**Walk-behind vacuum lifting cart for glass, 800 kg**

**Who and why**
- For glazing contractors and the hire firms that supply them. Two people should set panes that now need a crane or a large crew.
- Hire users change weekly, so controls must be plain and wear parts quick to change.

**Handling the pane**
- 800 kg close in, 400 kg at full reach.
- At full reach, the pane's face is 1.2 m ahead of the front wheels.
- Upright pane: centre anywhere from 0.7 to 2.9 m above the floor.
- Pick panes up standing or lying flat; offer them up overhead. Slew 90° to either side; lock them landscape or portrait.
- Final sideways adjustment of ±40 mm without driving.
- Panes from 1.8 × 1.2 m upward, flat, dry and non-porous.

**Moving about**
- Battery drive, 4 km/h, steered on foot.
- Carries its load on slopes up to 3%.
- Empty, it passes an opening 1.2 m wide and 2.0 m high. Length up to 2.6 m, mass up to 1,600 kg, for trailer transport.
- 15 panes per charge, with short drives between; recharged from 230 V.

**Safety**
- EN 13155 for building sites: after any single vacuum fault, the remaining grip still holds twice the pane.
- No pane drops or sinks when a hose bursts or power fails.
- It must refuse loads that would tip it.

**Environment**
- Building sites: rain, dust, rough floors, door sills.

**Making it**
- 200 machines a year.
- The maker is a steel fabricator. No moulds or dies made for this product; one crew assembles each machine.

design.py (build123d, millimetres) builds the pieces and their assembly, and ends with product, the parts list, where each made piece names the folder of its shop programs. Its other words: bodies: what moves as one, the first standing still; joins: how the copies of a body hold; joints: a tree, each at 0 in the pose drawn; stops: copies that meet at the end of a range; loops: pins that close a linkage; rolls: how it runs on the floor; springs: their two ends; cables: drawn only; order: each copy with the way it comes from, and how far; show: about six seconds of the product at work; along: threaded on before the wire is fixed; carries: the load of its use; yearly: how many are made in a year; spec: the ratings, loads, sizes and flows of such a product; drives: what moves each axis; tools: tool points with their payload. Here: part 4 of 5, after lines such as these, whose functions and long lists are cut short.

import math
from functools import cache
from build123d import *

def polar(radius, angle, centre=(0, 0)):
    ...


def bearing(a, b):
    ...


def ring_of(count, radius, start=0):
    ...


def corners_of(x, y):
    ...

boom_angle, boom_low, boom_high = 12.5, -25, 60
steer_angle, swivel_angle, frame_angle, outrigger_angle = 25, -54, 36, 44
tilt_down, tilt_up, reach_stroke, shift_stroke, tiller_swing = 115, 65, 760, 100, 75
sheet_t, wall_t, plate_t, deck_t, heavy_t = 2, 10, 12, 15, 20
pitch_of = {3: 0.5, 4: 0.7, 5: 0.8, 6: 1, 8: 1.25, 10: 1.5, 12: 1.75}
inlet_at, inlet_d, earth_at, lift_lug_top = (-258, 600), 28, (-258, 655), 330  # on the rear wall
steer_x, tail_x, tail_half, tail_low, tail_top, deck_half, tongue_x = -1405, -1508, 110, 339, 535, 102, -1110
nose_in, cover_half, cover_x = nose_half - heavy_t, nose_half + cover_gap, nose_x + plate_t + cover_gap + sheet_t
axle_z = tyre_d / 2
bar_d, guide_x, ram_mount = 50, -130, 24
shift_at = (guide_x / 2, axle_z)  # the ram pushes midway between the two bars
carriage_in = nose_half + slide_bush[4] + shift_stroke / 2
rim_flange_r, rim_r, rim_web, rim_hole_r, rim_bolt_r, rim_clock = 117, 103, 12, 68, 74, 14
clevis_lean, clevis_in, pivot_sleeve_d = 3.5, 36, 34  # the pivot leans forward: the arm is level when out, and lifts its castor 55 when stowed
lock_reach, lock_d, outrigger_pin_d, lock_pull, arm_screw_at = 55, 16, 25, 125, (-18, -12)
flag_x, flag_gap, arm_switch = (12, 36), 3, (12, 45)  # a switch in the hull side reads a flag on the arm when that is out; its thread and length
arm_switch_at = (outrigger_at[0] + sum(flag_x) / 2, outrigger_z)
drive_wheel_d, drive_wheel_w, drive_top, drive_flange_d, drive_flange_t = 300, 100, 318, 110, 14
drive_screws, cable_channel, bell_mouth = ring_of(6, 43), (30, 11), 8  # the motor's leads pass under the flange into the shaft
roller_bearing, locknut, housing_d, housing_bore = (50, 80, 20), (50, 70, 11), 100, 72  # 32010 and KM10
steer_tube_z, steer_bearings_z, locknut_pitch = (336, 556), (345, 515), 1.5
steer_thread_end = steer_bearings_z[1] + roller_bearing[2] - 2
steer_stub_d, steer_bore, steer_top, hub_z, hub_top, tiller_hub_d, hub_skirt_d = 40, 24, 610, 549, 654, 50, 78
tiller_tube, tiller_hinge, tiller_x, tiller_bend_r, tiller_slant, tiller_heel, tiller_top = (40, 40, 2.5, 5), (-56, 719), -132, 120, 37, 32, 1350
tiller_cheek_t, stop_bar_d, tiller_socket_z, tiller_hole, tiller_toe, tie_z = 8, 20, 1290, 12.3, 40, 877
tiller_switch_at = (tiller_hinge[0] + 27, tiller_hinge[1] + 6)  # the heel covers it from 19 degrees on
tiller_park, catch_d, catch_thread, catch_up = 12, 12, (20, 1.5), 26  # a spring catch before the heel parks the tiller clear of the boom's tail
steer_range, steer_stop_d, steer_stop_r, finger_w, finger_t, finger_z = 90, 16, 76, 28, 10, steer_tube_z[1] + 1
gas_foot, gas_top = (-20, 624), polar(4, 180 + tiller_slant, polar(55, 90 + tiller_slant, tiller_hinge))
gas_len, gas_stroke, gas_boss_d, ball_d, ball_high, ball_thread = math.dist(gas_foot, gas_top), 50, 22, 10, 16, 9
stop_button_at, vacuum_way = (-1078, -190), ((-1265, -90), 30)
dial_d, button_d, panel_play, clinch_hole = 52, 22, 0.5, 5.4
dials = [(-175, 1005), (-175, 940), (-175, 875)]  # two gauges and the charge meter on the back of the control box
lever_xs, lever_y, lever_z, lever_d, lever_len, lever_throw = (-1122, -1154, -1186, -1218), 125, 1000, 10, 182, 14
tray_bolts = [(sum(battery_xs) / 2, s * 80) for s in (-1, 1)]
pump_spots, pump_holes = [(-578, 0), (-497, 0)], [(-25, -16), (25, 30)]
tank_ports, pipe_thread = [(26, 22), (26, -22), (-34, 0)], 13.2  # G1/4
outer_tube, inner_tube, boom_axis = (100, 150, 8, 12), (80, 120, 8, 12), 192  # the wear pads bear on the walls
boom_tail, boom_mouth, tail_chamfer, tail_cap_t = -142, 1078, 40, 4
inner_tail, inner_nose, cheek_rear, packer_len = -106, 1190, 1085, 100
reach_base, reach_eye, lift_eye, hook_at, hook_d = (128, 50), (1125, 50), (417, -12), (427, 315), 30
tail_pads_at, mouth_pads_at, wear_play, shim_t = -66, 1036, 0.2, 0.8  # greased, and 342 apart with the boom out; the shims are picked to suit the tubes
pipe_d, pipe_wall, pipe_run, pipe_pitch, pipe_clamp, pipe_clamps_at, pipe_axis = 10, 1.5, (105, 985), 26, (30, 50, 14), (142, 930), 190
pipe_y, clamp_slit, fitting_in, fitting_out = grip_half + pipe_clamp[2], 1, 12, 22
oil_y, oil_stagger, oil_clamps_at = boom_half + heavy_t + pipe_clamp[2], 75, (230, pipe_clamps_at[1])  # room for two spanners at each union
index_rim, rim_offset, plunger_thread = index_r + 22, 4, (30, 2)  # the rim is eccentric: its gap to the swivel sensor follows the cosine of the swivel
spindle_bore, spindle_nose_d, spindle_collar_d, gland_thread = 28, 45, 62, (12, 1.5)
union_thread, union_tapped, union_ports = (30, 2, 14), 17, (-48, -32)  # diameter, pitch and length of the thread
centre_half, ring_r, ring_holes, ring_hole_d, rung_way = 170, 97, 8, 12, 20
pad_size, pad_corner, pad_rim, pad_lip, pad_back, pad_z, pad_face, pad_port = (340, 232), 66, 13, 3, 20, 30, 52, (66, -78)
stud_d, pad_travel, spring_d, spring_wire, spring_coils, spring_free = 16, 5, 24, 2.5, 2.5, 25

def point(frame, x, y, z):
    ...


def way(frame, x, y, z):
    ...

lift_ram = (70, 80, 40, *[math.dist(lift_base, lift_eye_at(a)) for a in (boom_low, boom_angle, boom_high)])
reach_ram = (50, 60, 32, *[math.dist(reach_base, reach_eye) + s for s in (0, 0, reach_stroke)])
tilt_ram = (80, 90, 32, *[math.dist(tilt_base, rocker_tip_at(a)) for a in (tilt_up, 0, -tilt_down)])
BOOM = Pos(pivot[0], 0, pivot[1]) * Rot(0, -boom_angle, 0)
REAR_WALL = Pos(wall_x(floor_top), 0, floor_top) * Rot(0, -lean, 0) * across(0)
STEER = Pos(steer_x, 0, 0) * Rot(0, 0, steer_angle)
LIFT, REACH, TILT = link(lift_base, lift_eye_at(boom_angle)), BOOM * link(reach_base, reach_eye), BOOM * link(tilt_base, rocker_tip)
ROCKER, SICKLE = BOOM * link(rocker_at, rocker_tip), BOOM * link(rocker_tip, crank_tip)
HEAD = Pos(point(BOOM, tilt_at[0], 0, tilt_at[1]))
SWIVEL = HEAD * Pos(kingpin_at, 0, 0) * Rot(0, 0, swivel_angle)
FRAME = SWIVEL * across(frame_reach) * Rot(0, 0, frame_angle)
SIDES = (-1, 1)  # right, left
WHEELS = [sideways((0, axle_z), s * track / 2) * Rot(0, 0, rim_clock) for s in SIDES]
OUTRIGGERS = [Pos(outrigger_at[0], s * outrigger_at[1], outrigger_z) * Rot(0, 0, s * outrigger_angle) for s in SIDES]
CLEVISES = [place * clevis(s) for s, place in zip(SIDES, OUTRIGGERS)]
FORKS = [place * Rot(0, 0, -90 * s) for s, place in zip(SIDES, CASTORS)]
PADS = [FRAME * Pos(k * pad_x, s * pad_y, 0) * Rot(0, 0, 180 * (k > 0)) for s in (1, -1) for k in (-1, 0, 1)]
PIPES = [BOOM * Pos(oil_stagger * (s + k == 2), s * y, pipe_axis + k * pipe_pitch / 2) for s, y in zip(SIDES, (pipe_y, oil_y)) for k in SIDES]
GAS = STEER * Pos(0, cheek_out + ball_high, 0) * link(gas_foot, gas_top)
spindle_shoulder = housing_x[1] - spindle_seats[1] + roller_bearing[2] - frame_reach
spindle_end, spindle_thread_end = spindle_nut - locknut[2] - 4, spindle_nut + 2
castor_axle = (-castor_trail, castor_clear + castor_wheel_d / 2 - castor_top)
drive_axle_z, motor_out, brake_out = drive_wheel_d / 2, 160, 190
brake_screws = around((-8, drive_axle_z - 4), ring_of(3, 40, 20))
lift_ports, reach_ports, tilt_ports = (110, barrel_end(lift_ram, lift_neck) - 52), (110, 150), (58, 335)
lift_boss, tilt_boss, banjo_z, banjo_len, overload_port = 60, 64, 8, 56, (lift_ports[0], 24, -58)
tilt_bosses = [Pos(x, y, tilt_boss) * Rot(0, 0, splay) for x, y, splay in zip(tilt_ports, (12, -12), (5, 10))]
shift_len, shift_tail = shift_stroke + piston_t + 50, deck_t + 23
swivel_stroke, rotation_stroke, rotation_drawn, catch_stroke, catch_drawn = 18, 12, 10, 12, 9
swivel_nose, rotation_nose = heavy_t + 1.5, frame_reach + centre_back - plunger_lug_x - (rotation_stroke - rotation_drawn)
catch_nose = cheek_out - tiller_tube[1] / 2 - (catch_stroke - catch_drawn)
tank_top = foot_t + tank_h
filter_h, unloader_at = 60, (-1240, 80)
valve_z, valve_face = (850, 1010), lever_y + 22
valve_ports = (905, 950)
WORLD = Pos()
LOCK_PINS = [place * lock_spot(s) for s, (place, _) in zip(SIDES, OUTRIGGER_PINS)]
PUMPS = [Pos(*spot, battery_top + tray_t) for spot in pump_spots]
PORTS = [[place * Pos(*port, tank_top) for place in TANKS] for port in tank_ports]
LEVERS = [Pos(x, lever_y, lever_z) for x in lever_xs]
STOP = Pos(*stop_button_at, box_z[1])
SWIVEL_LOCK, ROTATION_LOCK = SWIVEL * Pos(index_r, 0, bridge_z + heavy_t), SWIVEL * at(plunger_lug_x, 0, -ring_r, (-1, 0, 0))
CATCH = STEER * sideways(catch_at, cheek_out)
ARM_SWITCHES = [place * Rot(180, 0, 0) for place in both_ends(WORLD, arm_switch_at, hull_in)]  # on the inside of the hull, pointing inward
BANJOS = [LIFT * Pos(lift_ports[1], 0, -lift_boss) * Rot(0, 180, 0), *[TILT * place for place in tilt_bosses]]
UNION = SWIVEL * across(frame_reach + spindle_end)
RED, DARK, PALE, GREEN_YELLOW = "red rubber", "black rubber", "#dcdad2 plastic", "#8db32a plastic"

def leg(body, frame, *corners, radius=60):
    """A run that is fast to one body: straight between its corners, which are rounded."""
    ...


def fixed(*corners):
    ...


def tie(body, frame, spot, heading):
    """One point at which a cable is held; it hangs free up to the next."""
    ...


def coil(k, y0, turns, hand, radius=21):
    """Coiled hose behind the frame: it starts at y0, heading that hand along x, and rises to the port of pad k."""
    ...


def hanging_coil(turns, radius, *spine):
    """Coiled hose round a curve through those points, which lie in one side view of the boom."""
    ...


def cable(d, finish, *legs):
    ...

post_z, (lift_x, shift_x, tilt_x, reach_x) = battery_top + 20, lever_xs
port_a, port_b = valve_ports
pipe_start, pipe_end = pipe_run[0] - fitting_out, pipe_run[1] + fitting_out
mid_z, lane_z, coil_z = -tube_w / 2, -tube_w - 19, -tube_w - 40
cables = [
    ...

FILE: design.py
    cable(10, DARK, leg("lift barrel", BANJOS[0], (lift_ports[1] - lift_ports[0] - 30, 0, banjo_z), (banjo_len, 0, banjo_z))),
    *[cable(10, DARK, fixed((shift_x, valve_face, z), (shift_x, y, z), (shift_x, y, lane), (-960, y, lane), (-850, 268, lane - 10), (-650, 268, lane - 50), (-540, over, 500), (-420, over, 411),
                            (-190, over, 411), (shift_at[0], end, 385), (shift_at[0], end, shift_at[1] + 25))) for z, y, lane, over, end in ((port_a, 185, 600, 122, 15), (port_b, 202, 582, 138, 138))],
    *[cable(10, DARK, fixed((reach_x, valve_face, z), (reach_x, y, z), (-1262, y, 1030), (-1265, y, 1062)),
            leg("boom", BOOM, (70, 96, v), (reach_base[0] + u, 96, v), (reach_base[0] + u, 48, v))) for z, y, u, v in ((port_a, 204, reach_ports[1], 40), (port_b, 188, reach_ports[0], 60))],
    *[cable(10, DARK, fixed((tilt_x, valve_face, z), (tilt_x, y, z), (-1240, y, 1030), (-1246, y, 1062)),
            leg("boom", pipe, (20 - oil_stagger * k, 16, 0), (pipe_start - 50, 0, 0), (pipe_start, 0, 0))) for k, (z, y, pipe) in enumerate(zip(valve_ports[::-1], (188, 204), PIPES[2:]))],
    *[cable(10, DARK, leg("boom", pipe, (pipe_end, 0, 0), (pipe_end + 40, 0, 0)), leg("inner boom", BOOM, *loop, radius=90), leg("tilt barrel", banjo, (banjo_len + 40, 0, banjo_z), (banjo_len, 0, banjo_z)))
      for pipe, banjo, loop in zip(PIPES[2:], BANJOS[1:], (((1240, 84, 170), (1440, 84, 160), (1490, 80, 335), (1340, 64, 385), (1150, 60, 425)),
                                                          ((1240, 100, 180), (1560, 100, 20), (1690, 100, 150), (1440, 96, 335), (1290, 78, 405))))],
]
for k, side in enumerate(SIDES):  # vacuum circuits A and B
    check, valve = PORTS[0][k].position, PORTS[2][k].position
    gauge_z, lane, y, v, way_x = dials[k][1], (-157, -204)[k], (-130, -pipe_y)[k], pipe_axis - side * pipe_pitch / 2, vacuum_way[0][0] + 6 * side
    cables += [
        cable(8, PALE, fixed(point(PUMPS[k], 0, -65, 112), (pump_spots[k][0], -65, 548), (check.X, check.Y, 535), (check.X, check.Y, check.Z + 48))),
        cable(8, PALE, fixed((valve.X, valve.Y, valve.Z + 48 + filter_h), (valve.X, valve.Y, 560), (-940, lane, 600), (-1205, lane, 600), (-1205, lane, gauge_z - 12), (-1258, -175, gauge_z - 12))),
        cable(8, PALE, fixed((-1258, -175, gauge_z + 12), (-1215, -160, gauge_z + 12), (-1215, -90, gauge_z + 12 - 32 * (1 - k)), (way_x, -90, 1005), (way_x, -90, 1062)),
              tie("boom", BOOM, ((-160, -110)[k], -pipe_y, 70), (0.1, 0, 1)), leg("boom", BOOM, (40, -pipe_y, v), (pipe_start, -pipe_y, v))),
        cable(6, PALE, leg("boom", BOOM, (pipe_end, -pipe_y, v), (pipe_end + 40, -pipe_y, v)), leg("inner boom", BOOM, (1130, y, v - 50), (1200, y, 0), (1335, y, -55), (1320, y, -115)),
              hanging_coil(20, 24, (1320, y, -155), (1350, y, -230 - 30 * k), (1440, y, -260 - 30 * k), (1580, y, -255 - 15 * k), (1700, y, -185)),
              leg("swivel", UNION, (0, -80, union_ports[k]), (0, -36, union_ports[k]))),
        cable(6, PALE, leg("frame", FRAME, (-8 * side, 6 * side, spindle_end + union_thread[2]), (-8 * side, 6 * side, mid_z), (14 * side, 0, mid_z), (240 * side, 0, mid_z), radius=18),
              *[tie("frame", FRAME, (x * side, 0, mid_z), (side, 0, 0)) for x in (290, 309)]),
    ]
for s, near, middle, far in ((-1, 1, 5, 3), (1, 6, 2, 4)):  # each branch feeds a pad at its own end, one in the middle and one at the far end
    outlets = [[(309 * s, y * s, mid_z), (360 * s, y * s, mid_z), (360 * s, 6 * y * s, lane_z)] for y in (11, -11)]
    cables += [
        cable(6, PALE, leg("frame", FRAME, (309 * s, 0, mid_z), (470 * s, 0, mid_z), (505 * s, -20 * s, lane_z), (530 * s, -26 * s, lane_z), radius=24), coil(near, -30 * s, 7, s)),
        cable(6, PALE, leg("frame", FRAME, *outlets[0], (300 * s, 196 * s, lane_z), (120 * s, 196 * s, lane_z), radius=24), coil(middle, 200 * s, 2 if s > 0 else 6, -s)),
        cable(6, PALE, leg("frame", FRAME, *outlets[1], (300 * s, -178 * s, lane_z), (-380 * s, -178 * s, lane_z), (-450 * s, -40 * s, lane_z), (-520 * s, -40 * s, lane_z), radius=24), coil(far, -44 * s, 12, -s)),
    ]


def n(name, first=1, last=None):
    return [f"{name}-{k}" for k in range(first, (last or first) + 1)]


def one(*names):
    return [f"{name}-1" for name in names]


def two(*names):
    return [copy for name in names for copy in n(name, 1, 2)]


def each(number, *names):
    return [f"{name}-{number}" for name in names]


YELLOW, BLACK, GREY, ZINC = "#f7a918 paint", "#232427 paint", "#3b3e44 paint", "zinc steel"
S355, DC01, BRONZE, ALLOY = "structural steel S355", "steel DC01", "phosphor bronze", "alloy steel 42CrMo4"


def made(material, finish, *names):
    return {name: {"folder": name.lower().replace(" ", "_"), "material": material, "finish": finish} for name in names}


def bought(what, finish, grams, material="steel", *threads):
    return {"bought": what, "finish": finish, "material": material, "grams": grams, **({"threads": list(threads)} if threads else {})}


def thread(male, d, start, end, pitch=None):
    return {"male": male, "d": d, "pitch": pitch or pitch_of[d], "from": list(start), "to": list(end)}


def male(d, z0, z1, pitch=None):
    return thread(True, d, (0, 0, z0), (0, 0, z1), pitch)


def female(d, z0, z1, pitch=None, spot=(0, 0)):
    return thread(False, d, (*spot, z0), (*spot, z1), pitch)


G14 = 1.337
WHEEL, CASTOR = "wheel with hard solid tyre 4.00-8 on a split rim with hub, 1500 kg at 4 km/h", "heavy swivel castor 100 x 50, cast nylon wheel, with brake, 1200 kg"
PAD, GAS_SPRING = "suction pad 340 x 232, sealing 720 cm2", "gas spring 6/15, 500 N, stroke 50, with two ball studs M8"
DRIVE, HANDLE = "horizontal drive wheel 300 x 100, 24 V 1.2 kW brushless motor, gearbox 32:1, Hall sensors, spring brake", "tiller head 24 V with Hall throttle, belly switch and horn"
VALVE, STOP_BUTTON = "four-spool monoblock valve 20 L/min 25 MPa, two microswitches a spool, normally open unloader 24 V 20 W", "emergency stop button 22 mm, 24 V 10 A"
LIFT_RAM, REACH_RAM = "hydraulic cylinder 70/40 x 560, 20 MPa, bushed eyes, with counterbalance valve", "hydraulic cylinder 50/32 x 760, 20 MPa, bushed eyes, with double holding valve"
TILT_RAM = "hydraulic cylinder 80/32 x 291, 20 MPa, eyes with steel-backed composite bushes (140 MPa), with a counterbalance cartridge behind each port"
SHIFT_RAM = "hydraulic cylinder 40/22 x 100, 20 MPa, front flange, with throttled ports"
BALLS, TAPER = "ball bearing 6206-2RS 30 x 62 x 16", "tapered roller bearing 32010 50 x 80 x 20, greased, with Nilos ring"
SWIVEL_PLUNGER, ROTATION_PLUNGER = [f"spring index plunger 20, stroke {stroke}, with rest position, M30 x 2" for stroke in (swivel_stroke, rotation_stroke)]
CATCH_PLUNGER = "spring index plunger 12, stroke 12, with position switch 24 V, M20 x 1.5"
ROTARY_UNION, LEVER = "two-passage rotary union for vacuum, M30 x 2, 6 mm push-in ports", "valve lever M10 with knob"

pieces = {
    **made(S355, YELLOW, "Floor", "Hull side", "Front wall", "Rear wall", "Cross member", "Side rib", "Rib gusset", "Arm flag", "Column side", "Column web", "Root boss", "Deck", "Tail end", "Steering tube",
           "Lift lug", "Battery frame", "Outrigger stop", "Steering stop", "Nose side right", "Nose side left", "Bumper", "Outrigger lug", "Axle plate", "Outrigger tube", "Outrigger tube left",
           "Outrigger post", "Pivot sleeve", "Castor plate", "Outer boom", "Root plate", "Pin stop", "Sensor pad", "Tall clamp pad",
           "Lift plate", "Hook bar", "Clamp pad", "Wear cover", "Mouth doubler", "Link boss", "Rocker plate", "Carrier side", "Carrier front", "Lower lug", "Index lug",
           "Swivel boss", "Swivel plate", "Swivel bridge", "Spindle housing", "Plunger lug", "Rail", "Rung", "Middle arm", "Centre plate", "Spindle", "Rail flange", "Crossbar", "Clamp plate"),
    **made(S355, BLACK, "Inner boom", "Packer", "Nose cheek", "Tiller hub", "Steering finger", "Tiller cheek", "Catch cheek", "Stop bar", "Gas spring boss", "Wire lug"),
    "Cheek stop": {"folder": "pin_stop", "material": S355, "finish": BLACK},
    **made("mild steel S235", BLACK, "Ballast block", "Tiller tube", "Tiller heel"),
    **made("mild steel S235", YELLOW, "Tail side", "Tail weight", "Tail cap"),
    **made("mild steel S235", ZINC, "Large keeper", "Root keeper", "Keeper", "Link keeper", "Small keeper", "Hub spacer", "Battery tray"),
    **made(DC01, GREY, "Hood crown", "Hood facet right", "Hood facet left", "Hood lip", "Hood front", "Nose cover", "Nose cover side"),
    **made(DC01, BLACK, "Control box", "Valve box", "Box bottom", "Control box top", "Valve box top", "Box cover"),
    **made(ALLOY, ZINC, "Root pin", "Kingpin", "Boom pin", "Link pin", "Outrigger pin", "Lock pin"),
    **made(ALLOY, YELLOW, "Sickle plate"),
    **made(ALLOY, "chrome", "Axle", "Guide bar"),
    **made("steel C45", ZINC, "Ballast rod", "Steering shaft", "Axle collar"),
    **made(BRONZE, "bronze", "Slide bush", "Root bush", "Link bush", "Sickle bush", "Crank bush"),
    **made("acetal (POM)", "white plastic", "Wear plate", "Mouth side pad", "Tail side pad", "Tiller bush"),
    **made("stainless steel 304", "stainless steel", "Pipe", "Pad spring", "Wear plate shim", "Side shim"),
    **made("aluminium 5052-H32", "aluminium", "Gear plate"),
    **made("FR4", "green plastic", "Relay board"),
    **made(S355, BLACK, "Bulkhead"), **made(S355, YELLOW, "Swivel web"),
    **{name: {"bought": size} for name, size in {  # screws without a locking nut are set with thread locker
        "Large keeper bolt": "ISO4017 M12x30", "Guide bolt": "ISO4017 M12x35", "Keeper bolt": "ISO4017 M6x16", "Rim bolt": "ISO4017 M8x12", "Arm screw": "ISO4017 M8x10", "Sensor screw": "ISO4762 M5x12",
        "Tray rod": "ROD M10x280", "Tray nut": "ISO7040 M10", "Clamp bolt": "ISO4017 M8x70", "Nose screw": "ISO7380 M6x16", "Cover screw": "ISO7380 M4x8", "Wear cover screw": "ISO7380 M6x12",
        "Shift screw": "ISO10642 M8x35", "Small keeper screw": "ISO10642 M6x16", "Drive screw": "ISO10642 M8x25", "Gear plate screw": "ISO10642 M8x20", "Castor screw": "ISO4762 M8x12",
        "Brake cover screw": "ISO4762 M5x12", "Head bolt": "ISO7380 M8x80", "Box screw": "ISO4762 M8x16", "Gear screw": "ISO4762 M5x10", "Board screw": "ISO4762 M3x14",
        "Valve screw": "ISO4762 M8x120", "Floor screw": "ISO4762 M8x16", "Pump screw": "ISO4762 M5x10", "Pipe clamp screw": "ISO4762 M6x35", "Hub screw": "ISO4762 M10x30",
        "Mouth peg": "ISO4017 M10x25", "Earth screw": "ISO4762 M6x10", "Clinch nut": "CLINCH M4",
        "Shift nut": "ISO7040 M16", "Head nut": "ISO7040 M8", "Tiller nut": "ISO7040 M12", "Tiller switch nut": "ISO4035 M8x1", "Arm switch nut": "ISO4035 M12x1"}.items()},
    "Hood screw": {"bought": "ISO7380 M6x16", "finish": "blackened steel"},
    "Tail peg": bought("low head cap screw DIN 7984 M6 x 10, with thread locker", "blackened steel", 4, "steel", male(6, -10, 0)),
    "Tiller bolt": bought("hexagon bolt ISO 4014 M12 x 85", ZINC, 90, "steel", male(12, -85, -55)),
    "Cover washer": bought("rubber washer 6.4 x 20 x 3", "black rubber", 1, "rubber"), "Wiper": bought("wiper ring 50 x 58 x 4, NBR", "black rubber", 5, "rubber"),
    "Tyre": bought(WHEEL, "#2c2a29 rubber", 12000, "rubber"),
    "Rim": bought(WHEEL, GREY, 7000, "steel", *[female(8, rim_web / 2, -rim_web / 2, spot=s) for s in ring_of(6, rim_bolt_r, 30)]),
    "Wheel bearing inner": bought(BALLS, "steel", 70), "Wheel bearing outer": bought(BALLS, "steel", 130),
    "Roller cone": bought(TAPER, "steel", 120), "Roller cup": bought(TAPER, "steel", 260),
    "Locknut": bought("locknut KM10 M50 x 1.5, self-locking", "blackened steel", 140, "steel", female(locknut[0], 0, locknut[2], locknut_pitch)),
    "Castor top": bought(CASTOR, ZINC, 470), "Castor fork": bought(CASTOR, BLACK, 900), "Castor wheel": bought(CASTOR, "#e8731c plastic", 480, "PA6"),
    "Drive unit": bought(DRIVE, "#19191b paint", 26000, "steel", *[female(8, drive_top, drive_top - 15, spot=s) for s in drive_screws],
                         *[thread(False, 5, (x, -brake_out, z), (x, 16 - brake_out, z)) for x, z in brake_screws]),
    "Drive wheel": bought(DRIVE, "#1d1c1c rubber", 13000, "rubber"),
    "Tiller head": bought(HANDLE, "#77797c plastic", 900, "PA6"), "Left grip": bought(HANDLE, "black plastic", 250, "PA6"), "Right grip": bought(HANDLE, "black plastic", 250, "PA6"),
    "Belly button": bought(HANDLE, "#d9303a plastic", 60, "PA6"), "Throttle": bought(HANDLE, "#ea5426 plastic", 25, "PA6"), "Horn button": bought(HANDLE, "#ea5426 plastic", 15, "PA6"),
    "Gas spring tube": bought(GAS_SPRING, BLACK, 60), "Gas spring rod": bought(GAS_SPRING, "chrome", 30), "Ball stud": bought(GAS_SPRING, ZINC, 15, "steel", male(8, -ball_thread, 0)),
    "Cable tie": bought("cable tie 8 x 250", "#55565a plastic", 2, "PA6"),
    "Tiller switch": bought("inductive switch M8 x 1, 24 V", "stainless steel", 15, "steel", male(8, -40, 0, 1)),
    "Arm switch": bought("inductive switch M12 x 1, range 4 mm, normally open, 24 V, IP67", "stainless steel", 30, "steel", male(arm_switch[0], -arm_switch[1], 0, 1)),
    "Tiller catch": bought(CATCH_PLUNGER, ZINC, 90, "steel", male(catch_thread[0], -catch_nose, 0, catch_thread[1])), "Tiller catch pin": bought(CATCH_PLUNGER, "blackened steel", 110),
    "Hub key": bought("parallel key DIN 6885-3 A 12 x 6 x 50", "steel", 27),
    "Overload switch": bought("electronic pressure switch G1/4, 0 to 25 MPa, with 4 to 20 mA output, 24 V", ZINC, 90, "steel", male(pipe_thread, -10, 0, G14)),
    "Load limiter": bought("programmable load moment limiter 24 V, 6 analogue and 16 switch inputs, 6 outputs of 3 A", "black plastic", 190, "PA6"),
    "Boom sensor": bought("draw-wire length sensor 1250 mm with inclinometer, 24 V, two outputs of 4 to 20 mA, IP67", "black plastic", 300, "aluminium"),
    "Head sensor": bought("two-axis inclinometer, 360 degrees, 24 V, two outputs of 4 to 20 mA, IP67", "black plastic", 80, "aluminium"),
    "Swivel sensor": bought("inductive distance sensor 1 to 8 mm, 24 V, 4 to 20 mA, IP67", "black plastic", 50, "PBT"),
    "Banjo": bought("banjo hose end G1/4 with hollow bolt, 25 MPa", ZINC, 90, "steel", male(pipe_thread, -10, 0, G14)),

    "Lift barrel": bought(LIFT_RAM, BLACK, 13500, "steel", thread(False, pipe_thread, overload_port, Vector(overload_port) - (0, 12, 0), G14),
                          female(pipe_thread, -lift_boss, 12 - lift_boss, G14, (lift_ports[1], 0))),
    "Lift rod": bought(LIFT_RAM, "chrome", 7800), "Lift rod eye": bought(LIFT_RAM, BLACK, 1200),
    "Reach barrel": bought(REACH_RAM, BLACK, 9400), "Reach rod": bought(REACH_RAM, "chrome", 7400),
    "Tilt barrel": bought(TILT_RAM, BLACK, 8300, "steel", *[female(pipe_thread, tilt_boss, tilt_boss - 12, G14, point(place, 0, 0, 0)[:2]) for place in tilt_bosses]),
    "Tilt rod": bought(TILT_RAM, "chrome", 3700), "Holding valve": bought(TILT_RAM, ZINC, 100),
    "Shift barrel": bought(SHIFT_RAM, BLACK, 1800, "steel", *[female(8, 0, -18, spot=s) for s in corners_of(ram_mount, ram_mount)]),
    "Shift rod": bought(SHIFT_RAM, "chrome", 850, "steel", male(16, carriage_in - nose_in + shift_tail, carriage_in - nose_in + 4, 2)),
    "Power pack": bought("hydraulic power pack 24 V 2 kW, 5 L/min, 20 MPa relief valve, 10 L tank, start solenoid", "#3a3c40 paint", 24000),
    "Valve": bought(VALVE, BLACK, 8200, "cast iron"), "Spool rocker": bought(VALVE, ZINC, 50, "steel", female(lever_d, 22, 6)),
    "Lever": bought(LEVER, ZINC, 80, "steel", male(lever_d, 10, 24)), "Lever knob": bought(LEVER, "black plastic", 15, "PA6"),
    "Battery": bought("sealed lead-acid battery 12 V 120 Ah", "#2a2a2c plastic", 35000, "ABS"),
    "Battery fuse": bought("battery post clamp with fuses 175 A, 25 A and 10 A", "red plastic", 120, "PA6"),
    "Charger": bought("battery charger 230 V to 24 V 15 A with mains fuse and thermal cut-out, IP65", "aluminium", 2600, "aluminium"),
    "Mains inlet": bought("mains inlet 230 V 16 A with earth and cap, IP67, M28", "black plastic", 40, "PA6", male(inlet_d, -32, 0, 1.5)),
    "Earth lug": bought("crimp ring lug M6 for 1.5 mm2", "brass", 1.5, "copper"), "Earth lock washer": bought("serrated lock washer DIN 6798 A 6.4", ZINC, 0.4),
    "Inlet nut": bought("ring nut M28 x 1.5", "black plastic", 4, "PA6", female(inlet_d, 0, 7, 1.5)),
    "Controller": bought("brushless traction controller 24 V 150 A with brake output", "black plastic", 1100, "aluminium"),
    "Contactor": bought("line contactor 24 V 200 A", "black plastic", 450, "PA6"), "Fuse": bought("fuse holder with 200 A feed-through studs and a blade fuse 10 A", "black plastic", 110, "PA6"),
    "Vacuum pump": bought("rocking-piston vacuum pump 24 V 60 W, 35 L/min, -92 kPa", "aluminium", 1400, "aluminium"),
    "Vacuum tank": bought("vacuum tank 1.7 L with three G1/4 ports", "#2f5fa8 paint", 2500, "steel", *[female(pipe_thread, tank_top, tank_top - 12, G14, s) for s in tank_ports]),
    "Check valve": bought("check valve G1/4", "brass", 60, "brass", male(pipe_thread, -10, 0, G14)),
    "Vacuum switch": bought("vacuum switch G1/4, -80 to -85 kPa, 24 V 5 A", "aluminium", 130, "aluminium", male(pipe_thread, -10, 0, G14)),
    "Release valve": bought("bistable 3/2 solenoid valve G1/4 for vacuum, two coils of 24 V 5 W", "brass", 280, "brass", male(pipe_thread, -10, 0, G14), female(pipe_thread, 48, 36, G14)),
    "Filter": bought("in-line vacuum filter G1/4", "white plastic", 40, "PA6", male(pipe_thread, -10, 0, G14)),
    "Vacuum gauge": bought("vacuum gauge 52 with tee, -100 to 0 kPa, with a limit contact at -75 kPa, 24 V 0.5 A", "chrome", 110, "steel", male(dial_d, -42, 0, 1.5)),
    "Charge meter": bought("battery charge meter 52, 24 V", "black plastic", 90, "ABS", male(dial_d, -42, 0, 1.5)),
    "Dial nut": bought("ring nut M52 x 1.5", "black plastic", 8, "PA6", female(dial_d, 0, 10, 1.5)),
    "Release button": bought("shrouded momentary push button 22 mm with three contacts, 24 V 3 A", "yellow plastic", 50, "PA6", male(button_d, -36, 0, 1)),
    "Grip button": bought("momentary push button 22 mm, 24 V 3 A", "green plastic", 25, "PA6", male(button_d, -36, 0, 1)),
    "Key switch": bought("two-pole key switch 22 mm, 24 V 10 A", "chrome", 45, "PA6", male(button_d, -36, 0, 1)),
    "Override switch": bought("spring-return key switch 22 mm, 24 V 3 A", "chrome", 40, "PA6", male(button_d, -36, 0, 1)),
    "Alarm": bought("flashing buzzer 22 mm, 6 to 30 V, 0.5 W", "red plastic", 20, "PC", male(button_d, -36, 0, 1)),
    "Stop switch": bought(STOP_BUTTON, "black plastic", 50, "PA6", male(button_d, -50, 0, 1)), "Stop knob": bought(STOP_BUTTON, "#e5282e plastic", 25, "PA6"),
    "Panel nut": bought("ring nut M22 x 1", "black plastic", 3, "PA6", female(button_d, 0, 7, 1)),
    "Board spacer": bought("spacer 3.2 x 6 x 6", "white plastic", 0.2, "PA6"),
    "Grease nipple": bought("grease nipple DIN 71412 M8", ZINC, 4, "steel", male(8, -5.5, 0)),
    "Pipe clamp": bought("half of a twin pipe clamp for 10 mm", "aluminium", 45, "aluminium"),
    "Oil union": bought("cutting-ring union 10L, 31 MPa", ZINC, 55), "Vacuum connector": bought("compression connector for 10 mm pipe with push-in port", "chrome", 35, "brass"),
    "Union rotor": bought(ROTARY_UNION, "stainless steel", 230, "steel", male(union_thread[0], union_thread[2], 0, union_thread[1])),
    "Union stator": bought(ROTARY_UNION, "aluminium", 200, "aluminium"),
    "Swivel plunger": bought(SWIVEL_PLUNGER, ZINC, 260, "steel", male(plunger_thread[0], -swivel_nose, 0, plunger_thread[1])),
    "Rotation plunger": bought(ROTATION_PLUNGER, ZINC, 230, "steel", male(plunger_thread[0], -rotation_nose, 0, plunger_thread[1])),
    "Swivel plunger pin": bought(SWIVEL_PLUNGER, "blackened steel", 240), "Rotation plunger pin": bought(ROTATION_PLUNGER, "blackened steel", 230),
    "Spindle cap": bought("round tube plug 45", "black plastic", 12, "LDPE"), "Tube plug": bought("square tube plug 50 x 50", "black plastic", 15, "LDPE"),
    "Rung grommet": bought("rubber grommet for a 20 mm hole", "black rubber", 2, "rubber"), "Box grommet": bought("rubber grommet for a 30 mm hole", "black rubber", 2.5, "rubber"),
    "Cross grommet": bought("rubber grommet for a 20 mm hole in 2 mm sheet", "black rubber", 1.5, "rubber"),
    "Bottom trim": bought("rubber edge trim, 680 long", "black rubber", 18, "rubber"), "Hose trim": bought("rubber edge trim, 165 long", "black rubber", 4, "rubber"),
    "Branch": bought("push-in manifold 6 mm, one to three", "#d8d8d4 plastic", 9, "PBT"),
    "Hose gland": bought("gland M12 x 1.5 for 6 mm", "chrome", 14, "brass", male(gland_thread[0], -7, 0, gland_thread[1])),
    "Pad plate": bought(PAD, "aluminium", 2400, "aluminium", female(12, pad_back, pad_back + 20)), "Pad seal": bought(PAD, "#e9dfcf rubber", 450, "rubber"),
    "Pad face": bought(PAD, "#262628 rubber", 400, "rubber"), "Pad strainer": bought(PAD, "stainless steel", 10),
    "Pad stud": bought("shoulder screw ISO 7379 16 x 70, M12", "blackened steel", 160, "steel", male(12, pad_back + 18, pad_back)),
}
pieces["Floor"]["threads"] = [female(10, heavy_t, 0, spot=s) for s in tray_bolts]
pieces["Hull side"]["threads"] = [female(arm_switch[0], wall_t, 0, 1, arm_switch_at)]
pieces["Catch cheek"]["threads"] = [female(8, tiller_cheek_t, 0, 1, tiller_switch_at)]
pieces["Steering shaft"]["threads"] = [male(locknut[0], hub_z, steer_thread_end, locknut_pitch)]
pieces["Spindle"]["threads"] = [male(locknut[0], spindle_end, spindle_thread_end, locknut_pitch), female(union_thread[0], spindle_end, spindle_end + union_tapped, union_thread[1])]


def pinned(k):
    return each(k, "Boom pin", "Keeper", "Grease nipple") + n("Keeper bolt", 2 * k - 1, 2 * k)


def big_pinned(k, name):
    return one(name) + n("Root keeper", k) + n("Grease nipple", k + 7) + n("Keeper bolt", 2 * k + 13, 2 * k + 14) + n("Pin stop", k + 3)


def link_pinned(k):
    return each(k, "Link pin", "Link keeper") + n("Grease nipple", k + 9) + n("Small keeper screw", 2 * k + 1, 2 * k + 2) + n("Pin stop", k + 5)


bodies = {
    "chassis": one("Floor"),
    "axle": one("Axle", "Guide bar", "Shift rod", "Shift nut") + two("Axle plate", "Axle collar", "Guide bolt", "Hub spacer") + n("Wheel bearing inner", 1, 4) + n("Large keeper", 5, 6) + n("Large keeper bolt", 5, 6),
    "steering": one("Steering shaft", "Drive unit", "Tiller hub", "Steering finger", "Stop bar", "Tiller bolt", "Tiller nut", "Tiller switch", "Tiller switch nut", "Locknut", "Ball stud")
    + one("Hub key", "Hub screw", "Tiller cheek", "Catch cheek", "Tiller catch") + two("Roller cone") + n("Drive screw", 1, 6) + n("Brake cover screw", 1, 3),
    "tiller catch": one("Tiller catch pin"),
    "drive wheel": one("Drive wheel"),
    "tiller": one("Tiller tube", "Tiller heel", "Tiller head", "Left grip", "Right grip", "Belly button", "Head bolt", "Head nut", "Gas spring boss", "Cable tie")
    + two("Throttle", "Horn button", "Tiller bush") + n("Ball stud", 2),
    "gas spring tube": one("Gas spring tube"), "gas spring rod": one("Gas spring rod"),
    "stop knob": one("Stop knob"),
    "boom": one("Outer boom", "Tail cap", "Hook bar", "Clamp pad", "Sensor pad", "Boom sensor") + two("Root plate", "Lift plate", "Tall clamp pad", "Sensor screw") + n("Pipe clamp", 1, 8)
    + two("Mouth doubler", "Wear plate", "Wear plate shim", "Mouth side pad", "Side shim", "Wear cover") + n("Mouth peg", 1, 4) + n("Wear cover screw", 1, 8)
    + n("Pipe clamp screw", 1, 4) + n("Pipe", 1, 4) + n("Vacuum connector", 1, 4) + n("Oil union", 1, 4) + pinned(2) + pinned(3) + n("Pin stop", 2, 3) + big_pinned(1, "Root pin"),
    "lift barrel": one("Lift barrel", "Overload switch", "Banjo"), "lift rod": one("Lift rod", "Lift rod eye"),
    "inner boom": one("Inner boom", "Wire lug") + n("Bulkhead", 1, 3) + two("Tail side pad", "Packer", "Nose cheek") + n("Tail peg", 1, 4) + n("Cheek stop", 1, 4) + [copy for k in range(4, 8) for copy in pinned(k)]
    + [copy for k in (3, 4) for copy in each(k, "Wear plate", "Wear plate shim", "Side shim")],
    "tilt barrel": one("Tilt barrel") + two("Holding valve") + n("Banjo", 2, 3), "tilt rod": one("Tilt rod"), "reach barrel": one("Reach barrel"), "reach rod": one("Reach rod"),
    "rocker": one("Link boss") + two("Link bush", "Rocker plate") + link_pinned(1),
    "sickle": one("Crank bush") + two("Sickle plate", "Sickle bush"),
    "carrier": one("Carrier front", "Lower lug", "Index lug") + two("Carrier side") + n("Link boss", 2) + n("Link bush", 3, 4) + link_pinned(2) + big_pinned(2, "Kingpin"),
    "swivel": one("Swivel boss", "Swivel web", "Swivel bridge", "Spindle housing", "Plunger lug", "Swivel plunger", "Rotation plunger", "Union stator", "Swivel sensor", "Head sensor")
    + two("Swivel plate") + n("Root bush", 3, 4) + n("Roller cup", 3, 4) + n("Sensor screw", 3, 6),
    "swivel lock": one("Swivel plunger pin"), "rotation lock": one("Rotation plunger pin"),
    "frame": one("Centre plate", "Spindle", "Spindle cap", "Union rotor") + two("Rail", "Middle arm", "Crossbar", "Branch", "Hose gland") + n("Rung", 1, 4) + n("Rail flange", 1, 4) + n("Clamp plate", 1, 4)
    + n("Clamp bolt", 1, 16) + n("Rung grommet", 1, 8) + n("Tube plug", 1, 6) + n("Roller cone", 3, 4) + n("Locknut", 2) + n("Pad spring", 1, 6),
}


def joint(name, kind, on, moves, place, axis=(0, 0, 1), span=None, **more):
    return {"name": name, "type": kind, "on": on, "moves": moves, "at": point(place, 0, 0, 0), "axis": way(place, *axis), **({"range": list(span)} if span else {}), **more}


def spot_on(frame, spot):
    return frame * Pos(spot[0], 0, spot[1])


def travel(ram):
    return ram[3] - ram[4], ram[5] - ram[4]


UPWARD, X = (0, -1, 0), (1, 0, 0)  # a positive turn about UPWARD raises what points forward
UNLOCKED = {"swivel lock": swivel_stroke, "rotation lock": rotation_stroke - rotation_drawn}
SQUARED = {"swivel": -swivel_angle, "rotation": -frame_angle}
# High up, the boom's tail passes 70 clear of the tiller, which is parked on its catch; low down, the frame must be clear of the wheels
READY = {"tiller": tiller_park, "tiller catch": -catch_drawn, **UNLOCKED, **SQUARED, "tilt": boom_angle - boom_low}
gas_travel = gas_len - math.dist(gas_foot, polar(math.dist(tiller_hinge, gas_top), bearing(tiller_hinge, gas_top) + tiller_swing, tiller_hinge))
joints = [
    joint("side shift", "slide", "chassis", "axle", Pos(0, 0, axle_z), (0, 1, 0), (-shift_stroke / 2, shift_stroke / 2)),
    joint("steer", "hinge", "chassis", "steering", STEER * Pos(0, 0, tail_top), span=(-steer_range - steer_angle, steer_range - steer_angle), holds_by="hand"),
    joint("travel", "hinge", "steering", "drive wheel", STEER * Pos(0, 0, drive_axle_z), (0, 1, 0)),
    joint("tiller", "hinge", "steering", "tiller", spot_on(STEER, tiller_hinge), UPWARD, (0, tiller_swing), holds_by=one("Gas spring tube", "Gas spring rod")),  # let go, it rises to its catch
    joint("tiller catch", "slide", "steering", "tiller catch", CATCH, span=(-catch_drawn, catch_stroke - catch_drawn), after={"tiller": tiller_park}, holds_by=one("Tiller catch", "Tiller catch pin")),
    joint("gas spring", "hinge", "tiller", "gas spring tube", GAS * Pos(gas_len, 0, 0), UPWARD),
    joint("gas spring rod", "slide", "gas spring tube", "gas spring rod", GAS, X, (0, gas_travel)),
    joint("stop button", "slide", "chassis", "stop knob", STOP, span=(-6, 0), holds_by=one("Stop switch", "Stop knob")),
    joint("lift", "hinge", "chassis", "boom", BOOM, UPWARD, (boom_low - boom_angle, boom_high - boom_angle), after=READY),
    joint("lift cylinder", "hinge", "chassis", "lift barrel", LIFT, UPWARD),
    joint("lift ram", "slide", "lift barrel", "lift rod", LIFT, X, travel(lift_ram)),
    joint("extension", "slide", "boom", "inner boom", BOOM * Pos(mouth_pads_at, 0, boom_axis), X, (0, reach_stroke)),
    joint("reach cylinder", "hinge", "boom", "reach barrel", REACH, UPWARD),
    joint("reach ram", "slide", "reach barrel", "reach rod", REACH, X, travel(reach_ram)),
    joint("tilt", "hinge", "inner boom", "carrier", HEAD, UPWARD, (-tilt_down, tilt_up)),
    joint("rocker", "hinge", "inner boom", "rocker", ROCKER, UPWARD),
    joint("sickle", "hinge", "rocker", "sickle", SICKLE, UPWARD),
    joint("tilt cylinder", "hinge", "inner boom", "tilt barrel", TILT, UPWARD),
    joint("tilt ram", "slide", "tilt barrel", "tilt rod", TILT, X, travel(tilt_ram)),
    joint("swivel", "hinge", "carrier", "swivel", SWIVEL, span=(-90 - swivel_angle, 90 - swivel_angle), after={"swivel lock": swivel_stroke}, holds_by=one("Swivel plunger pin", "Index lug")),
    joint("swivel lock", "slide", "swivel", "swivel lock", SWIVEL_LOCK, span=(0, swivel_stroke), holds_by="hand"),  # its own spring sends it home, unless the knob is turned to its rest
    joint("rotation", "hinge", "swivel", "frame", FRAME * Pos(0, 0, spindle_shoulder), after={"rotation lock": rotation_stroke - rotation_drawn},
          holds_by=one("Rotation plunger pin", "Centre plate")),
    joint("rotation lock", "slide", "swivel", "rotation lock", ROTATION_LOCK, span=(-rotation_drawn, rotation_stroke - rotation_drawn), after={"rotation": 360 / ring_holes - frame_angle},
          holds_by=one("Rotation plunger", "Rotation plunger pin")),
]
stops = [{"joint": name, "at": end, "between": one(a, b)} for name, ends, a, b in (
    ("side shift", (-shift_stroke / 2, shift_stroke / 2), "Shift rod", "Shift barrel"), *[(name, travel(reach_ram), "Reach rod", "Reach barrel") for name in ("extension", "reach ram")],
    ("lift ram", travel(lift_ram), "Lift rod", "Lift barrel"), ("tilt ram", travel(tilt_ram), "Tilt rod", "Tilt barrel"), ("tiller", (0, tiller_swing), "Tiller heel", "Stop bar"),
    ("swivel lock", (0, swivel_stroke), "Swivel plunger pin", "Swivel plunger"), ("stop button", (-6, 0), "Stop knob", "Stop switch"),
    ("tiller catch", (-catch_drawn, catch_stroke - catch_drawn), "Tiller catch pin", "Tiller catch"),
    ("rotation lock", (-rotation_drawn, rotation_stroke - rotation_drawn), "Rotation plunger pin", "Rotation plunger")) for end in ends]
ARMS = one("Outrigger tube", "Outrigger tube left")
for k, (side, hand) in enumerate(zip(SIDES, ("right", "left")), 1):
    stops.append({"joint": "steer", "at": -side * steer_range - steer_angle, "between": ["Steering finger-1", f"Steering stop-{k}"]})
    bodies[f"{hand} wheel"] = each(k, "Tyre", "Rim") + n("Rim bolt", 6 * k - 5, 6 * k) + n("Wheel bearing outer", 2 * k - 1, 2 * k)
    bodies[f"{hand} outrigger"] = [ARMS[k - 1]] + each(k, "Outrigger post", "Pivot sleeve", "Arm flag", "Arm screw", "Castor plate", "Castor top") + n("Castor screw", 4 * k - 3, 4 * k)
    bodies[f"{hand} lock pin"], bodies[f"{hand} castor fork"], bodies[f"{hand} castor wheel"] = n("Lock pin", k), n("Castor fork", k), n("Castor wheel", k)
    joints += [
        joint(f"{hand} wheel", "hinge", "axle", f"{hand} wheel", Pos(WHEELS[k - 1].position), (0, 1, 0)),
        joint(f"{hand} lock pin", "slide", "chassis", f"{hand} lock pin", LOCK_PINS[k - 1], span=(0, lock_pull), comes_out=True),
        joint(f"{hand} outrigger", "hinge", "chassis", f"{hand} outrigger", CLEVISES[k - 1], (0, 0, side), (0, 180 - outrigger_angle),
              after={f"{hand} lock pin": lock_pull, f"{hand} castor": -90 * side}, holds_by=[f"Lock pin-{k}", ARMS[k - 1]]),
        joint(f"{hand} castor", "hinge", f"{hand} outrigger", f"{hand} castor fork", FORKS[k - 1]),
        joint(f"{hand} castor wheel", "hinge", f"{hand} castor fork", f"{hand} castor wheel", spot_on(FORKS[k - 1], castor_axle), (0, 1, 0)),
    ]
for k, (name, place) in enumerate(zip(("lift lever", "shift lever", "tilt lever", "extension lever"), LEVERS), 1):
    bodies[name] = each(k, "Spool rocker", "Lever", "Lever knob")
    joints.append(joint(name, "hinge", "chassis", name, place, X, (-lever_throw, lever_throw), holds_by=["Valve-1", f"Spool rocker-{k}"]))  # the spool's spring holds it in the middle only
    stops += [{"joint": name, "at": s * lever_throw, "between": [f"Lever-{k}", "Valve box top-1"]} for s in SIDES]
PAD_ARMS = ["Crossbar-1", "Middle arm-1", "Crossbar-2", "Crossbar-1", "Middle arm-2", "Crossbar-2"]
for k, (place, arm) in enumerate(zip(PADS, PAD_ARMS), 1):
    stops += [{"joint": f"pad {k}", "at": end, "between": [f"{name}-{k}", arm]} for end, name in ((-pad_travel, "Pad plate"), (0, "Pad stud"))]
    bodies[f"pad {k}"] = each(k, "Pad plate", "Pad seal", "Pad face", "Pad strainer", "Pad stud")
    joints.append(joint(f"pad {k}", "slide", "frame", f"pad {k}", place, span=(-pad_travel, 0)))


def joined(how, first, *others):
    return [[first, other, how] for group in others for other in group]


def paired(how, firsts, seconds):
    return [[a, b, how] for a, b in zip(firsts, seconds)]


joins = [  # MAG fillet welds on plate and tube, TIG on the 2 mm covers
    *joined("weld", "Floor-1", two("Hull side", "Column side", "Tail side", "Lift lug"), one("Front wall", "Rear wall", "Nose side right", "Nose side left", "Bumper", "Battery frame")),
    *[j for wall in one("Front wall", "Rear wall", "Cross member") for j in joined("weld", wall, two("Hull side"))], *paired("weld", one("Rear wall", "Front wall"), one("Cross member", "Battery frame")),
    *[j for k in (1, 2) for j in joined("weld", f"Side rib-{k}", each(k, "Hull side", "Rib gusset"), one("Front wall"))],
    *joined("weld", "Floor-1", two("Rib gusset")), *paired("weld", two("Hull side"), two("Rib gusset")),
    *[j for part in two("Column web") + one("Root boss", "Rear wall", "Deck") for j in joined("weld", part, two("Column side"))],
    *[j for part in one("Rear wall", "Deck", "Tail weight", "Tail end", "Steering tube") for j in joined("weld", part, two("Tail side"))],
    *joined("weld", "Rear wall-1", two("Lift lug")), *joined("weld", "Deck-1", one("Steering tube"), two("Steering stop")), ["Tiller hub-1", "Steering finger-1", "weld"],
    *[j for part in one("Front wall", "Bumper") for j in joined("weld", part, one("Nose side right", "Nose side left"))],
    *joined("weld", "Hull side-1", n("Outrigger lug", 1, 2)), *joined("weld", "Hull side-2", n("Outrigger lug", 3, 4)),
    *joined("weld", "Outrigger stop-1", n("Outrigger lug", 1, 2)), *joined("weld", "Outrigger stop-2", n("Outrigger lug", 3, 4)),
    *joined("weld", "Hood crown-1", one("Hood facet right", "Hood facet left", "Hood front")), *paired("weld", one("Hood facet right", "Hood facet left"), two("Hood lip")),
    *joined("weld", "Hood front-1", two("Hood lip")), *joined("weld", "Nose cover-1", two("Nose cover side")),
    *joined("weld", "Control box-1", one("Box bottom", "Control box top")), *joined("weld", "Valve box-1", ["Box bottom-2", "Valve box top-1"]),
    *paired("weld", ARMS, two("Outrigger post")), *paired("weld", ARMS, two("Pivot sleeve")), *paired("weld", ARMS, two("Arm flag")), *paired("weld", two("Outrigger post"), two("Castor plate")),
    *paired("weld", n("Pin stop", 1, 7), each(2, "Lift lug", "Root plate", "Lift plate", "Root plate") + one("Lower lug") + each(2, "Rocker plate", "Carrier side")),
    *joined("weld", "Nose cheek-2", n("Cheek stop", 1, 4), one("Wire lug")),
    *[j for part in one("Tiller hub", "Stop bar") for j in joined("weld", part, one("Tiller cheek", "Catch cheek"))], *joined("weld", "Tiller tube-1", one("Tiller heel", "Gas spring boss")),
    ["Tiller hub-1", "Steering shaft-1", "clamp"],
    *joined("weld", "Outer boom-1", two("Root plate", "Lift plate", "Tall clamp pad", "Mouth doubler"), one("Tail cap", "Clamp pad", "Sensor pad")), *joined("weld", "Hook bar-1", two("Lift plate")),
    *joined("weld", "Inner boom-1", n("Bulkhead", 1, 3), two("Packer")), *paired("weld", two("Packer"), two("Nose cheek")),
    *joined("weld", "Link boss-1", two("Rocker plate")), *joined("weld", "Link boss-2", two("Carrier side")),
    *joined("weld", "Carrier front-1", two("Carrier side"), one("Lower lug", "Index lug")),
    *[j for part in one("Swivel boss", "Swivel web", "Swivel bridge", "Spindle housing") for j in joined("weld", part, two("Swivel plate"))],
    ["Swivel boss-1", "Swivel web-1", "weld"], ["Spindle housing-1", "Plunger lug-1", "weld"],
    *[j for rail in two("Rail") for j in joined("weld", rail, n("Rung", 1, 4), one("Centre plate"))], *paired("weld", two("Rail"), two("Middle arm")),
    *paired("weld", two("Rail")[::-1] * 2, n("Rail flange", 1, 4)), *joined("weld", "Centre plate-1", two("Rung"), one("Spindle")),
    *paired("press", n("Slide bush", 1, 4), one("Nose side right", "Nose side left") * 2),
    *paired("press", n("Wiper", 1, 4), n("Slide bush", 1, 4)), *joined("press", "Tiller heel-1", two("Tiller bush")), ["Cable tie-1", "Tiller tube-1", "tie"],
    *paired("glue", n("Cover washer", 1, 10), sorted(two("Hood lip") * 3 + two("Nose cover side") * 2)),
    *joined("press", "Root boss-1", two("Root bush")), *joined("press", "Swivel boss-1", n("Root bush", 3, 4)),
    *joined("press", "Link boss-1", two("Link bush")), *joined("press", "Link boss-2", n("Link bush", 3, 4)),
    *paired("press", two("Sickle plate"), two("Sickle bush")), *joined("press", "Crank bush-1", two("Sickle plate")),
    *joined("press", "Control box-1", n("Clinch nut", 1, 6)), *joined("press", "Valve box-1", n("Clinch nut", 7, 12)), ["Battery fuse-1", "Battery-2", "clamp"],
    *paired("crimp", n("Vacuum connector", 1, 4) + n("Oil union", 1, 4), sorted(n("Pipe", 1, 4) * 2)),  # each one's nut swages a ring onto the pipe
    *[[f"Pipe-{k}", f"Pipe clamp-{c + 4 * (k > 2)}", "clamp"] for k in range(1, 5) for c in range(1, 5)],
    *joined("press", "Rim-1", two("Wheel bearing outer")), *joined("press", "Rim-2", n("Wheel bearing outer", 3, 4)),
    *joined("press", "Steering tube-1", two("Roller cup")), *joined("press", "Spindle housing-1", n("Roller cup", 3, 4)),
    *paired("press", n("Tube plug", 1, 6), PAD_ARMS), ["Spindle cap-1", "Spindle-1", "press"],
]

TOP, UNDER, RIGHT, LEFT, FRONT, REAR = (0, 0, 1), (0, 0, -1), (0, -1, 0), (0, 1, 0), (1, 0, 0), (-1, 0, 0)
ASLANT = way(Rot(0, -tiller_slant, 0), *TOP)


def put(copies, side=None, distance=60, frame=WORLD):
    copies = [copies] if isinstance(copies, str) else copies
    return [{"put": copies, **({"from": way(frame, *side), "travel": distance} if side else {})}]


def in_turn(copies, side, distance=60, frame=WORLD):
    return [step for copy in copies for step in put(copy, side, distance, frame)]


def from_sides(copies, distance=60, frame=WORLD):
    """The odd copies come from the right, the even ones from the left."""
    return put(copies[::2], RIGHT, distance, frame) + put(copies[1::2], LEFT, distance, frame)


def group(name, *steps):
    return [{"group": name, "steps": [step for some in steps for step in some]}]


def keeper_on(copies, side):
    """The keeper and the two screws among a pin's copies."""
    return put(copies[1], side, 35) + put(copies[3:5], side, 35)


def pin_in(copies, distance=140):
    return put(copies[0], RIGHT, distance) + put(copies[2], RIGHT, 25) + keeper_on(copies, LEFT)


def bearing_in(k, side, frame):
    return put(each(k, "Roller cone", "Roller cup"), side, 60, frame)


order = [
    *put("Floor-1"),
    *group("column", put("Column side-1"), put(two("Column web"), LEFT), put("Column side-2", LEFT), put("Root boss-1", LEFT, 100)), *put("@column", TOP),
    *put("Rear wall-1", FRONT), *put(two("Lift lug") + one("Battery frame"), TOP), *put("Pin stop-1", LEFT, 20), *put("Front wall-1", TOP), *from_sides(two("Tail side")), *put("Tail weight-1", REAR, 330), *put("Tail end-1", REAR),
    *put("Deck-1", REAR, 250), *put("Steering tube-1", TOP, 240), *put(two("Steering stop"), TOP, 30),
    *put("Cross member-1", TOP, 100, REAR_WALL), *put(two("Rib gusset"), TOP, 20), *put(two("Side rib"), TOP, 20), *from_sides(two("Hull side")), *from_sides(one("Nose side right", "Nose side left")), *put("Bumper-1", FRONT),
    *put(n("Outrigger lug", 1, 2), RIGHT), *put(n("Outrigger lug", 3, 4), LEFT), *put(two("Outrigger stop"), TOP, 120, Rot(0, clevis_lean, 0)),
    *from_sides(n("Slide bush", 1, 4)), *from_sides(n("Wiper", 1, 4), 15), *put(n("Grease nipple", 12, 15), TOP, 15), *from_sides(two("Root bush")),
    {"put": one("Shift barrel", "Shift rod"), "path": [[0, nose_in - carriage_in - shift_tail - 3, 0], [0, 0, 200]]}, *put(n("Shift screw", 1, 4), LEFT),
    *put(one("Axle", "Guide bar"), RIGHT, 650), *from_sides(two("Axle plate"), 170), *from_sides(two("Guide bolt")), *put("Shift nut-1", LEFT), *from_sides(two("Axle collar"), 130),
    *group("nose cover", put("Nose cover-1"), from_sides(two("Nose cover side")), put(n("Cover washer", 7, 8), LEFT, 15), put(n("Cover washer", 9, 10), RIGHT, 15)),
    *put("@nose cover", TOP, 250), *put(n("Nose screw", 1, 2), RIGHT, 20), *put(n("Nose screw", 3, 4), LEFT, 20),
]
for k, (out, back) in enumerate(((RIGHT, LEFT), (LEFT, RIGHT)), 1):
    order += [
        *group(f"wheel {k}", put(each(k, "Rim", "Tyre")), put(n("Rim bolt", 6 * k - 5, 6 * k), out), put(each(2 * k - 1, "Wheel bearing inner", "Wheel bearing outer"), back),
               put(f"Hub spacer-{k}", out, 100), put(each(2 * k, "Wheel bearing inner", "Wheel bearing outer"), out)),
        *put(f"@wheel {k}", out, 120), *in_turn(each(k + 4, "Large keeper", "Large keeper bolt"), out),
        *group(f"outrigger {k}", put(ARMS[k - 1]), put(f"Pivot sleeve-{k}", TOP, 80, CLEVISES[k - 1]), in_turn(each(k, "Outrigger post", "Castor plate"), UNDER),
               put(f"Arm flag-{k}", back, 20), put(f"Arm screw-{k}", out, 20, OUTRIGGERS[k - 1]),
               put(each(k, "Castor top", "Castor fork", "Castor wheel"), UNDER), put(n("Castor screw", 4 * k - 3, 4 * k), UNDER, 150)),
        *put(f"@outrigger {k}", out, 140), *put(each(k, "Outrigger pin", "Lock pin"), TOP, 130, CLEVISES[k - 1]),
        *in_turn(each(k, "Small keeper", "Small keeper screw"), UNDER, 25, CLEVISES[k - 1]),
        *[{"put": [copy], "path": [way(ARM_SWITCHES[k - 1], 0, 0, 110), [0, 0, 250]]} for copy in each(k, "Arm switch", "Arm switch nut")],
    ]
order += [
    *bearing_in(1, UNDER, WORLD), *bearing_in(2, TOP, WORLD),
    *group("drive", put(one("Drive unit", "Drive wheel")), put(n("Brake cover screw", 1, 3), RIGHT, 20, STEER), put("Steering shaft-1", TOP), put(n("Drive screw", 1, 6), TOP, 30)),
    *put("@drive", UNDER, 300), *put("Locknut-1", TOP, 100),
    *group("tiller foot", put("Tiller hub-1"), put("Steering finger-1", REAR, 30, STEER), from_sides(one("Tiller cheek", "Catch cheek"), 30, STEER), put("Stop bar-1", LEFT, 80, STEER)),
    *put("Hub key-1", REAR, 15, STEER), *put("@tiller foot", TOP, 80), *put("Hub screw-1", LEFT, 60, STEER),
    *put(two("Ballast rod"), RIGHT, 430), *from_sides(two("Ballast block"), 200),
    *from_sides(n("Large keeper", 1, 4)), *from_sides(n("Large keeper bolt", 1, 4)),
    *put(one("Lift barrel", "Lift rod", "Lift rod eye"), FRONT, 700, LIFT), *pin_in(pinned(1)), *put("Overload switch-1", LEFT, 20), *put("Banjo-1", TOP, 20, BANJOS[0]),
    *put("Mains inlet-1", UNDER, 40, REAR_WALL), *in_turn(one("Inlet nut", "Earth lock washer", "Earth lug", "Earth screw"), TOP, 30, REAR_WALL),
    *[step for k in (1, 2) for step in group(f"tank {k}", put(f"Vacuum tank-{k}"), in_turn(each(k, "Release valve", "Check valve", "Vacuum switch", "Filter"), TOP)) + put(f"@tank {k}", TOP, 600)],
    *put(one("Power pack", "Charger"), TOP, 600), *put(n("Floor screw", 1, 10), TOP, 600),
    *put(two("Battery"), TOP, 550), *put("Battery fuse-1", TOP, 30), *put(two("Tray rod"), TOP, 280), *put("Battery tray-1", TOP), *put(two("Tray nut"), TOP, 30), *put(two("Vacuum pump"), TOP), *put(n("Pump screw", 1, 4), TOP, 20),
    *group("control box", put("Control box-1"), put(n("Clinch nut", 1, 6), LEFT, 10), put("Box bottom-1", UNDER), put("Control box top-1", TOP)), *put("@control box", RIGHT), *put(one("Bottom trim", "Box grommet"), TOP, 15),
    *put("Cross grommet-1", RIGHT, 220), *put("Gear plate-1", RIGHT, 220), *put(n("Gear plate screw", 1, 4), RIGHT, 30), *put(one("Controller", "Contactor", "Fuse"), RIGHT, 220), *put(n("Gear screw", 1, 8), RIGHT, 20),
    *put(n("Board spacer", 1, 4), RIGHT, 20), *put("Relay board-1", RIGHT, 220), *put(n("Board screw", 1, 4), RIGHT, 20),
    *put(two("Vacuum gauge") + one("Release button", "Grip button", "Charge meter", "Key switch", "Alarm"), REAR, 50), *put(n("Dial nut", 1, 3) + n("Panel nut", 1, 4), FRONT, 45),
    *put(one("Stop switch", "Stop knob"), TOP), *put("Panel nut-5", UNDER, 55),
    *group("valve box", put("Valve box-1"), put(n("Clinch nut", 7, 12), RIGHT, 10), put("Box bottom-2", UNDER), put("Valve box top-1", TOP)), *put("@valve box", LEFT), *put(["Bottom trim-2", "Hose trim-1"], TOP, 15), *put(n("Box screw", 3, 4), LEFT, 20),
    *put(["Cross grommet-2", "Load limiter-1"], LEFT, 220), *put(two("Box screw"), LEFT, 20), *put(["Release button-2", "Override switch-1"], REAR, 50), *put(n("Panel nut", 6, 7), FRONT, 45),
    *put(one("Valve") + n("Spool rocker", 1, 4), LEFT, 220), *put(two("Valve screw"), LEFT, 130), *[step for k in range(1, 5) for step in put(each(k, "Lever", "Lever knob"), TOP)],
    *group("boom", put("Outer boom-1"), put("Tail cap-1", REAR, 30, BOOM), from_sides(two("Root plate", "Lift plate")), put("Hook bar-1", LEFT, 140),
           put("Clamp pad-1", RIGHT), put(two("Tall clamp pad") + one("Sensor pad") + n("Pin stop", 2, 4), LEFT),
           put("Mouth doubler-1", TOP, 20, BOOM), put("Mouth doubler-2", UNDER, 20, BOOM)),
    *put("@boom", (0.2, 0, 1), 250), *pin_in(big_pinned(1, "Root pin")), *pin_in(pinned(3)),
    *group("inner boom", put("Inner boom-1"), in_turn(two("Bulkhead"), FRONT, 120, BOOM), put("Bulkhead-3", REAR, 40, BOOM), from_sides(two("Packer")), from_sides(two("Nose cheek")), put(n("Cheek stop", 1, 4) + one("Wire lug"), LEFT),
           from_sides(n("Side shim", 3, 4), 20), from_sides(two("Tail side pad"), 20),
           *[put(n("Tail peg", 2 * k - 1, 2 * k), side, 20, BOOM) + in_turn(each(k + 2, "Wear plate shim", "Wear plate"), side, 20, BOOM) for k, side in ((1, TOP), (2, UNDER))]),
    *put("@inner boom", FRONT, boom_mouth - inner_tail + 25, BOOM),
]
for k, (face, side) in enumerate(((TOP, RIGHT), (UNDER, LEFT)), 1):
    order += [*in_turn(each(k, "Wear plate shim", "Wear plate"), FRONT, 240, BOOM), *put(n("Mouth peg", 2 * k - 1, 2 * k), face, 30, BOOM),
              *in_turn(each(k, "Mouth side pad", "Side shim", "Wear cover"), side, 20), *put(n("Wear cover screw", 4 * k - 3, 4 * k), side, 20)]
for k, (side, name) in enumerate(((RIGHT, "Vacuum connector"), (LEFT, "Oil union"))):  # the rings are swaged on the bench
    order += put(n("Pipe clamp", 4 * k + 1, 4 * k + 4)[::2], side)
    for j in (1, 2):
        order += group(f"pipe {2 * k + j}", put(f"Pipe-{2 * k + j}"), put(f"{name}-{2 * j - 1}", REAR, 20, BOOM), put(f"{name}-{2 * j}", FRONT, 20, BOOM)) + put(f"@pipe {2 * k + j}", side)
    order += [*put(n("Pipe clamp", 4 * k + 1, 4 * k + 4)[1::2], side), *put(n("Pipe clamp screw", 2 * k + 1, 2 * k + 2), side)]
order += [
    *put("Boom sensor-1", LEFT), *put(two("Sensor screw"), LEFT),
    *put(one("Reach barrel", "Reach rod"), FRONT, 1500, BOOM), *pin_in(pinned(2)), *pin_in(pinned(4)),
    *put(one("Tilt barrel", "Tilt rod") + two("Holding valve"), TOP, 120, BOOM), *pin_in(pinned(5)), *put(n("Banjo", 2, 3), TOP, 20, TILT),
    *group("rocker", put("Link boss-1"), from_sides(two("Rocker plate")), put("Pin stop-6", LEFT), from_sides(two("Link bush"))), *put("@rocker", FRONT, 300, BOOM), *pin_in(pinned(6)),
    *group("carrier", put("Link boss-2"), from_sides(two("Carrier side")), put("Carrier front-1", FRONT), put(one("Lower lug", "Index lug"), FRONT),
           put("Pin stop-5", UNDER), put("Pin stop-7", LEFT), from_sides(n("Link bush", 3, 4))),
    *put("@carrier", FRONT, 120), *pin_in(pinned(7)),
    *group("sickle", put("Crank bush-1"), from_sides(two("Sickle plate")), from_sides(two("Sickle bush"), 30)),
    *put("@sickle", TOP, 120, SICKLE), *pin_in(link_pinned(1), 100), *pin_in(link_pinned(2), 100),
    *group("swivel", put(one("Swivel boss", "Spindle housing")), put("Plunger lug-1", UNDER, 60), from_sides(two("Swivel plate"), 60, SWIVEL), in_turn(one("Swivel web", "Swivel bridge"), TOP, 60),
           put("Root bush-3", UNDER), put("Root bush-4", TOP), put(each(3, "Roller cone", "Roller cup"), REAR, 30, SWIVEL), bearing_in(4, FRONT, SWIVEL),
           put(one("Rotation plunger", "Rotation plunger pin"), REAR, 60, SWIVEL),
           put("Swivel sensor-1", UNDER, 130), put(n("Sensor screw", 3, 4), UNDER, 130), put("Head sensor-1", TOP, 20), put(n("Sensor screw", 5, 6), TOP, 20)),
    *put("@swivel", FRONT, 200, SWIVEL), *put("Kingpin-1", TOP, 160), *put("Grease nipple-9", TOP, 15), *keeper_on(big_pinned(2, "Kingpin"), UNDER),
    *put(one("Swivel plunger", "Swivel plunger pin"), TOP),
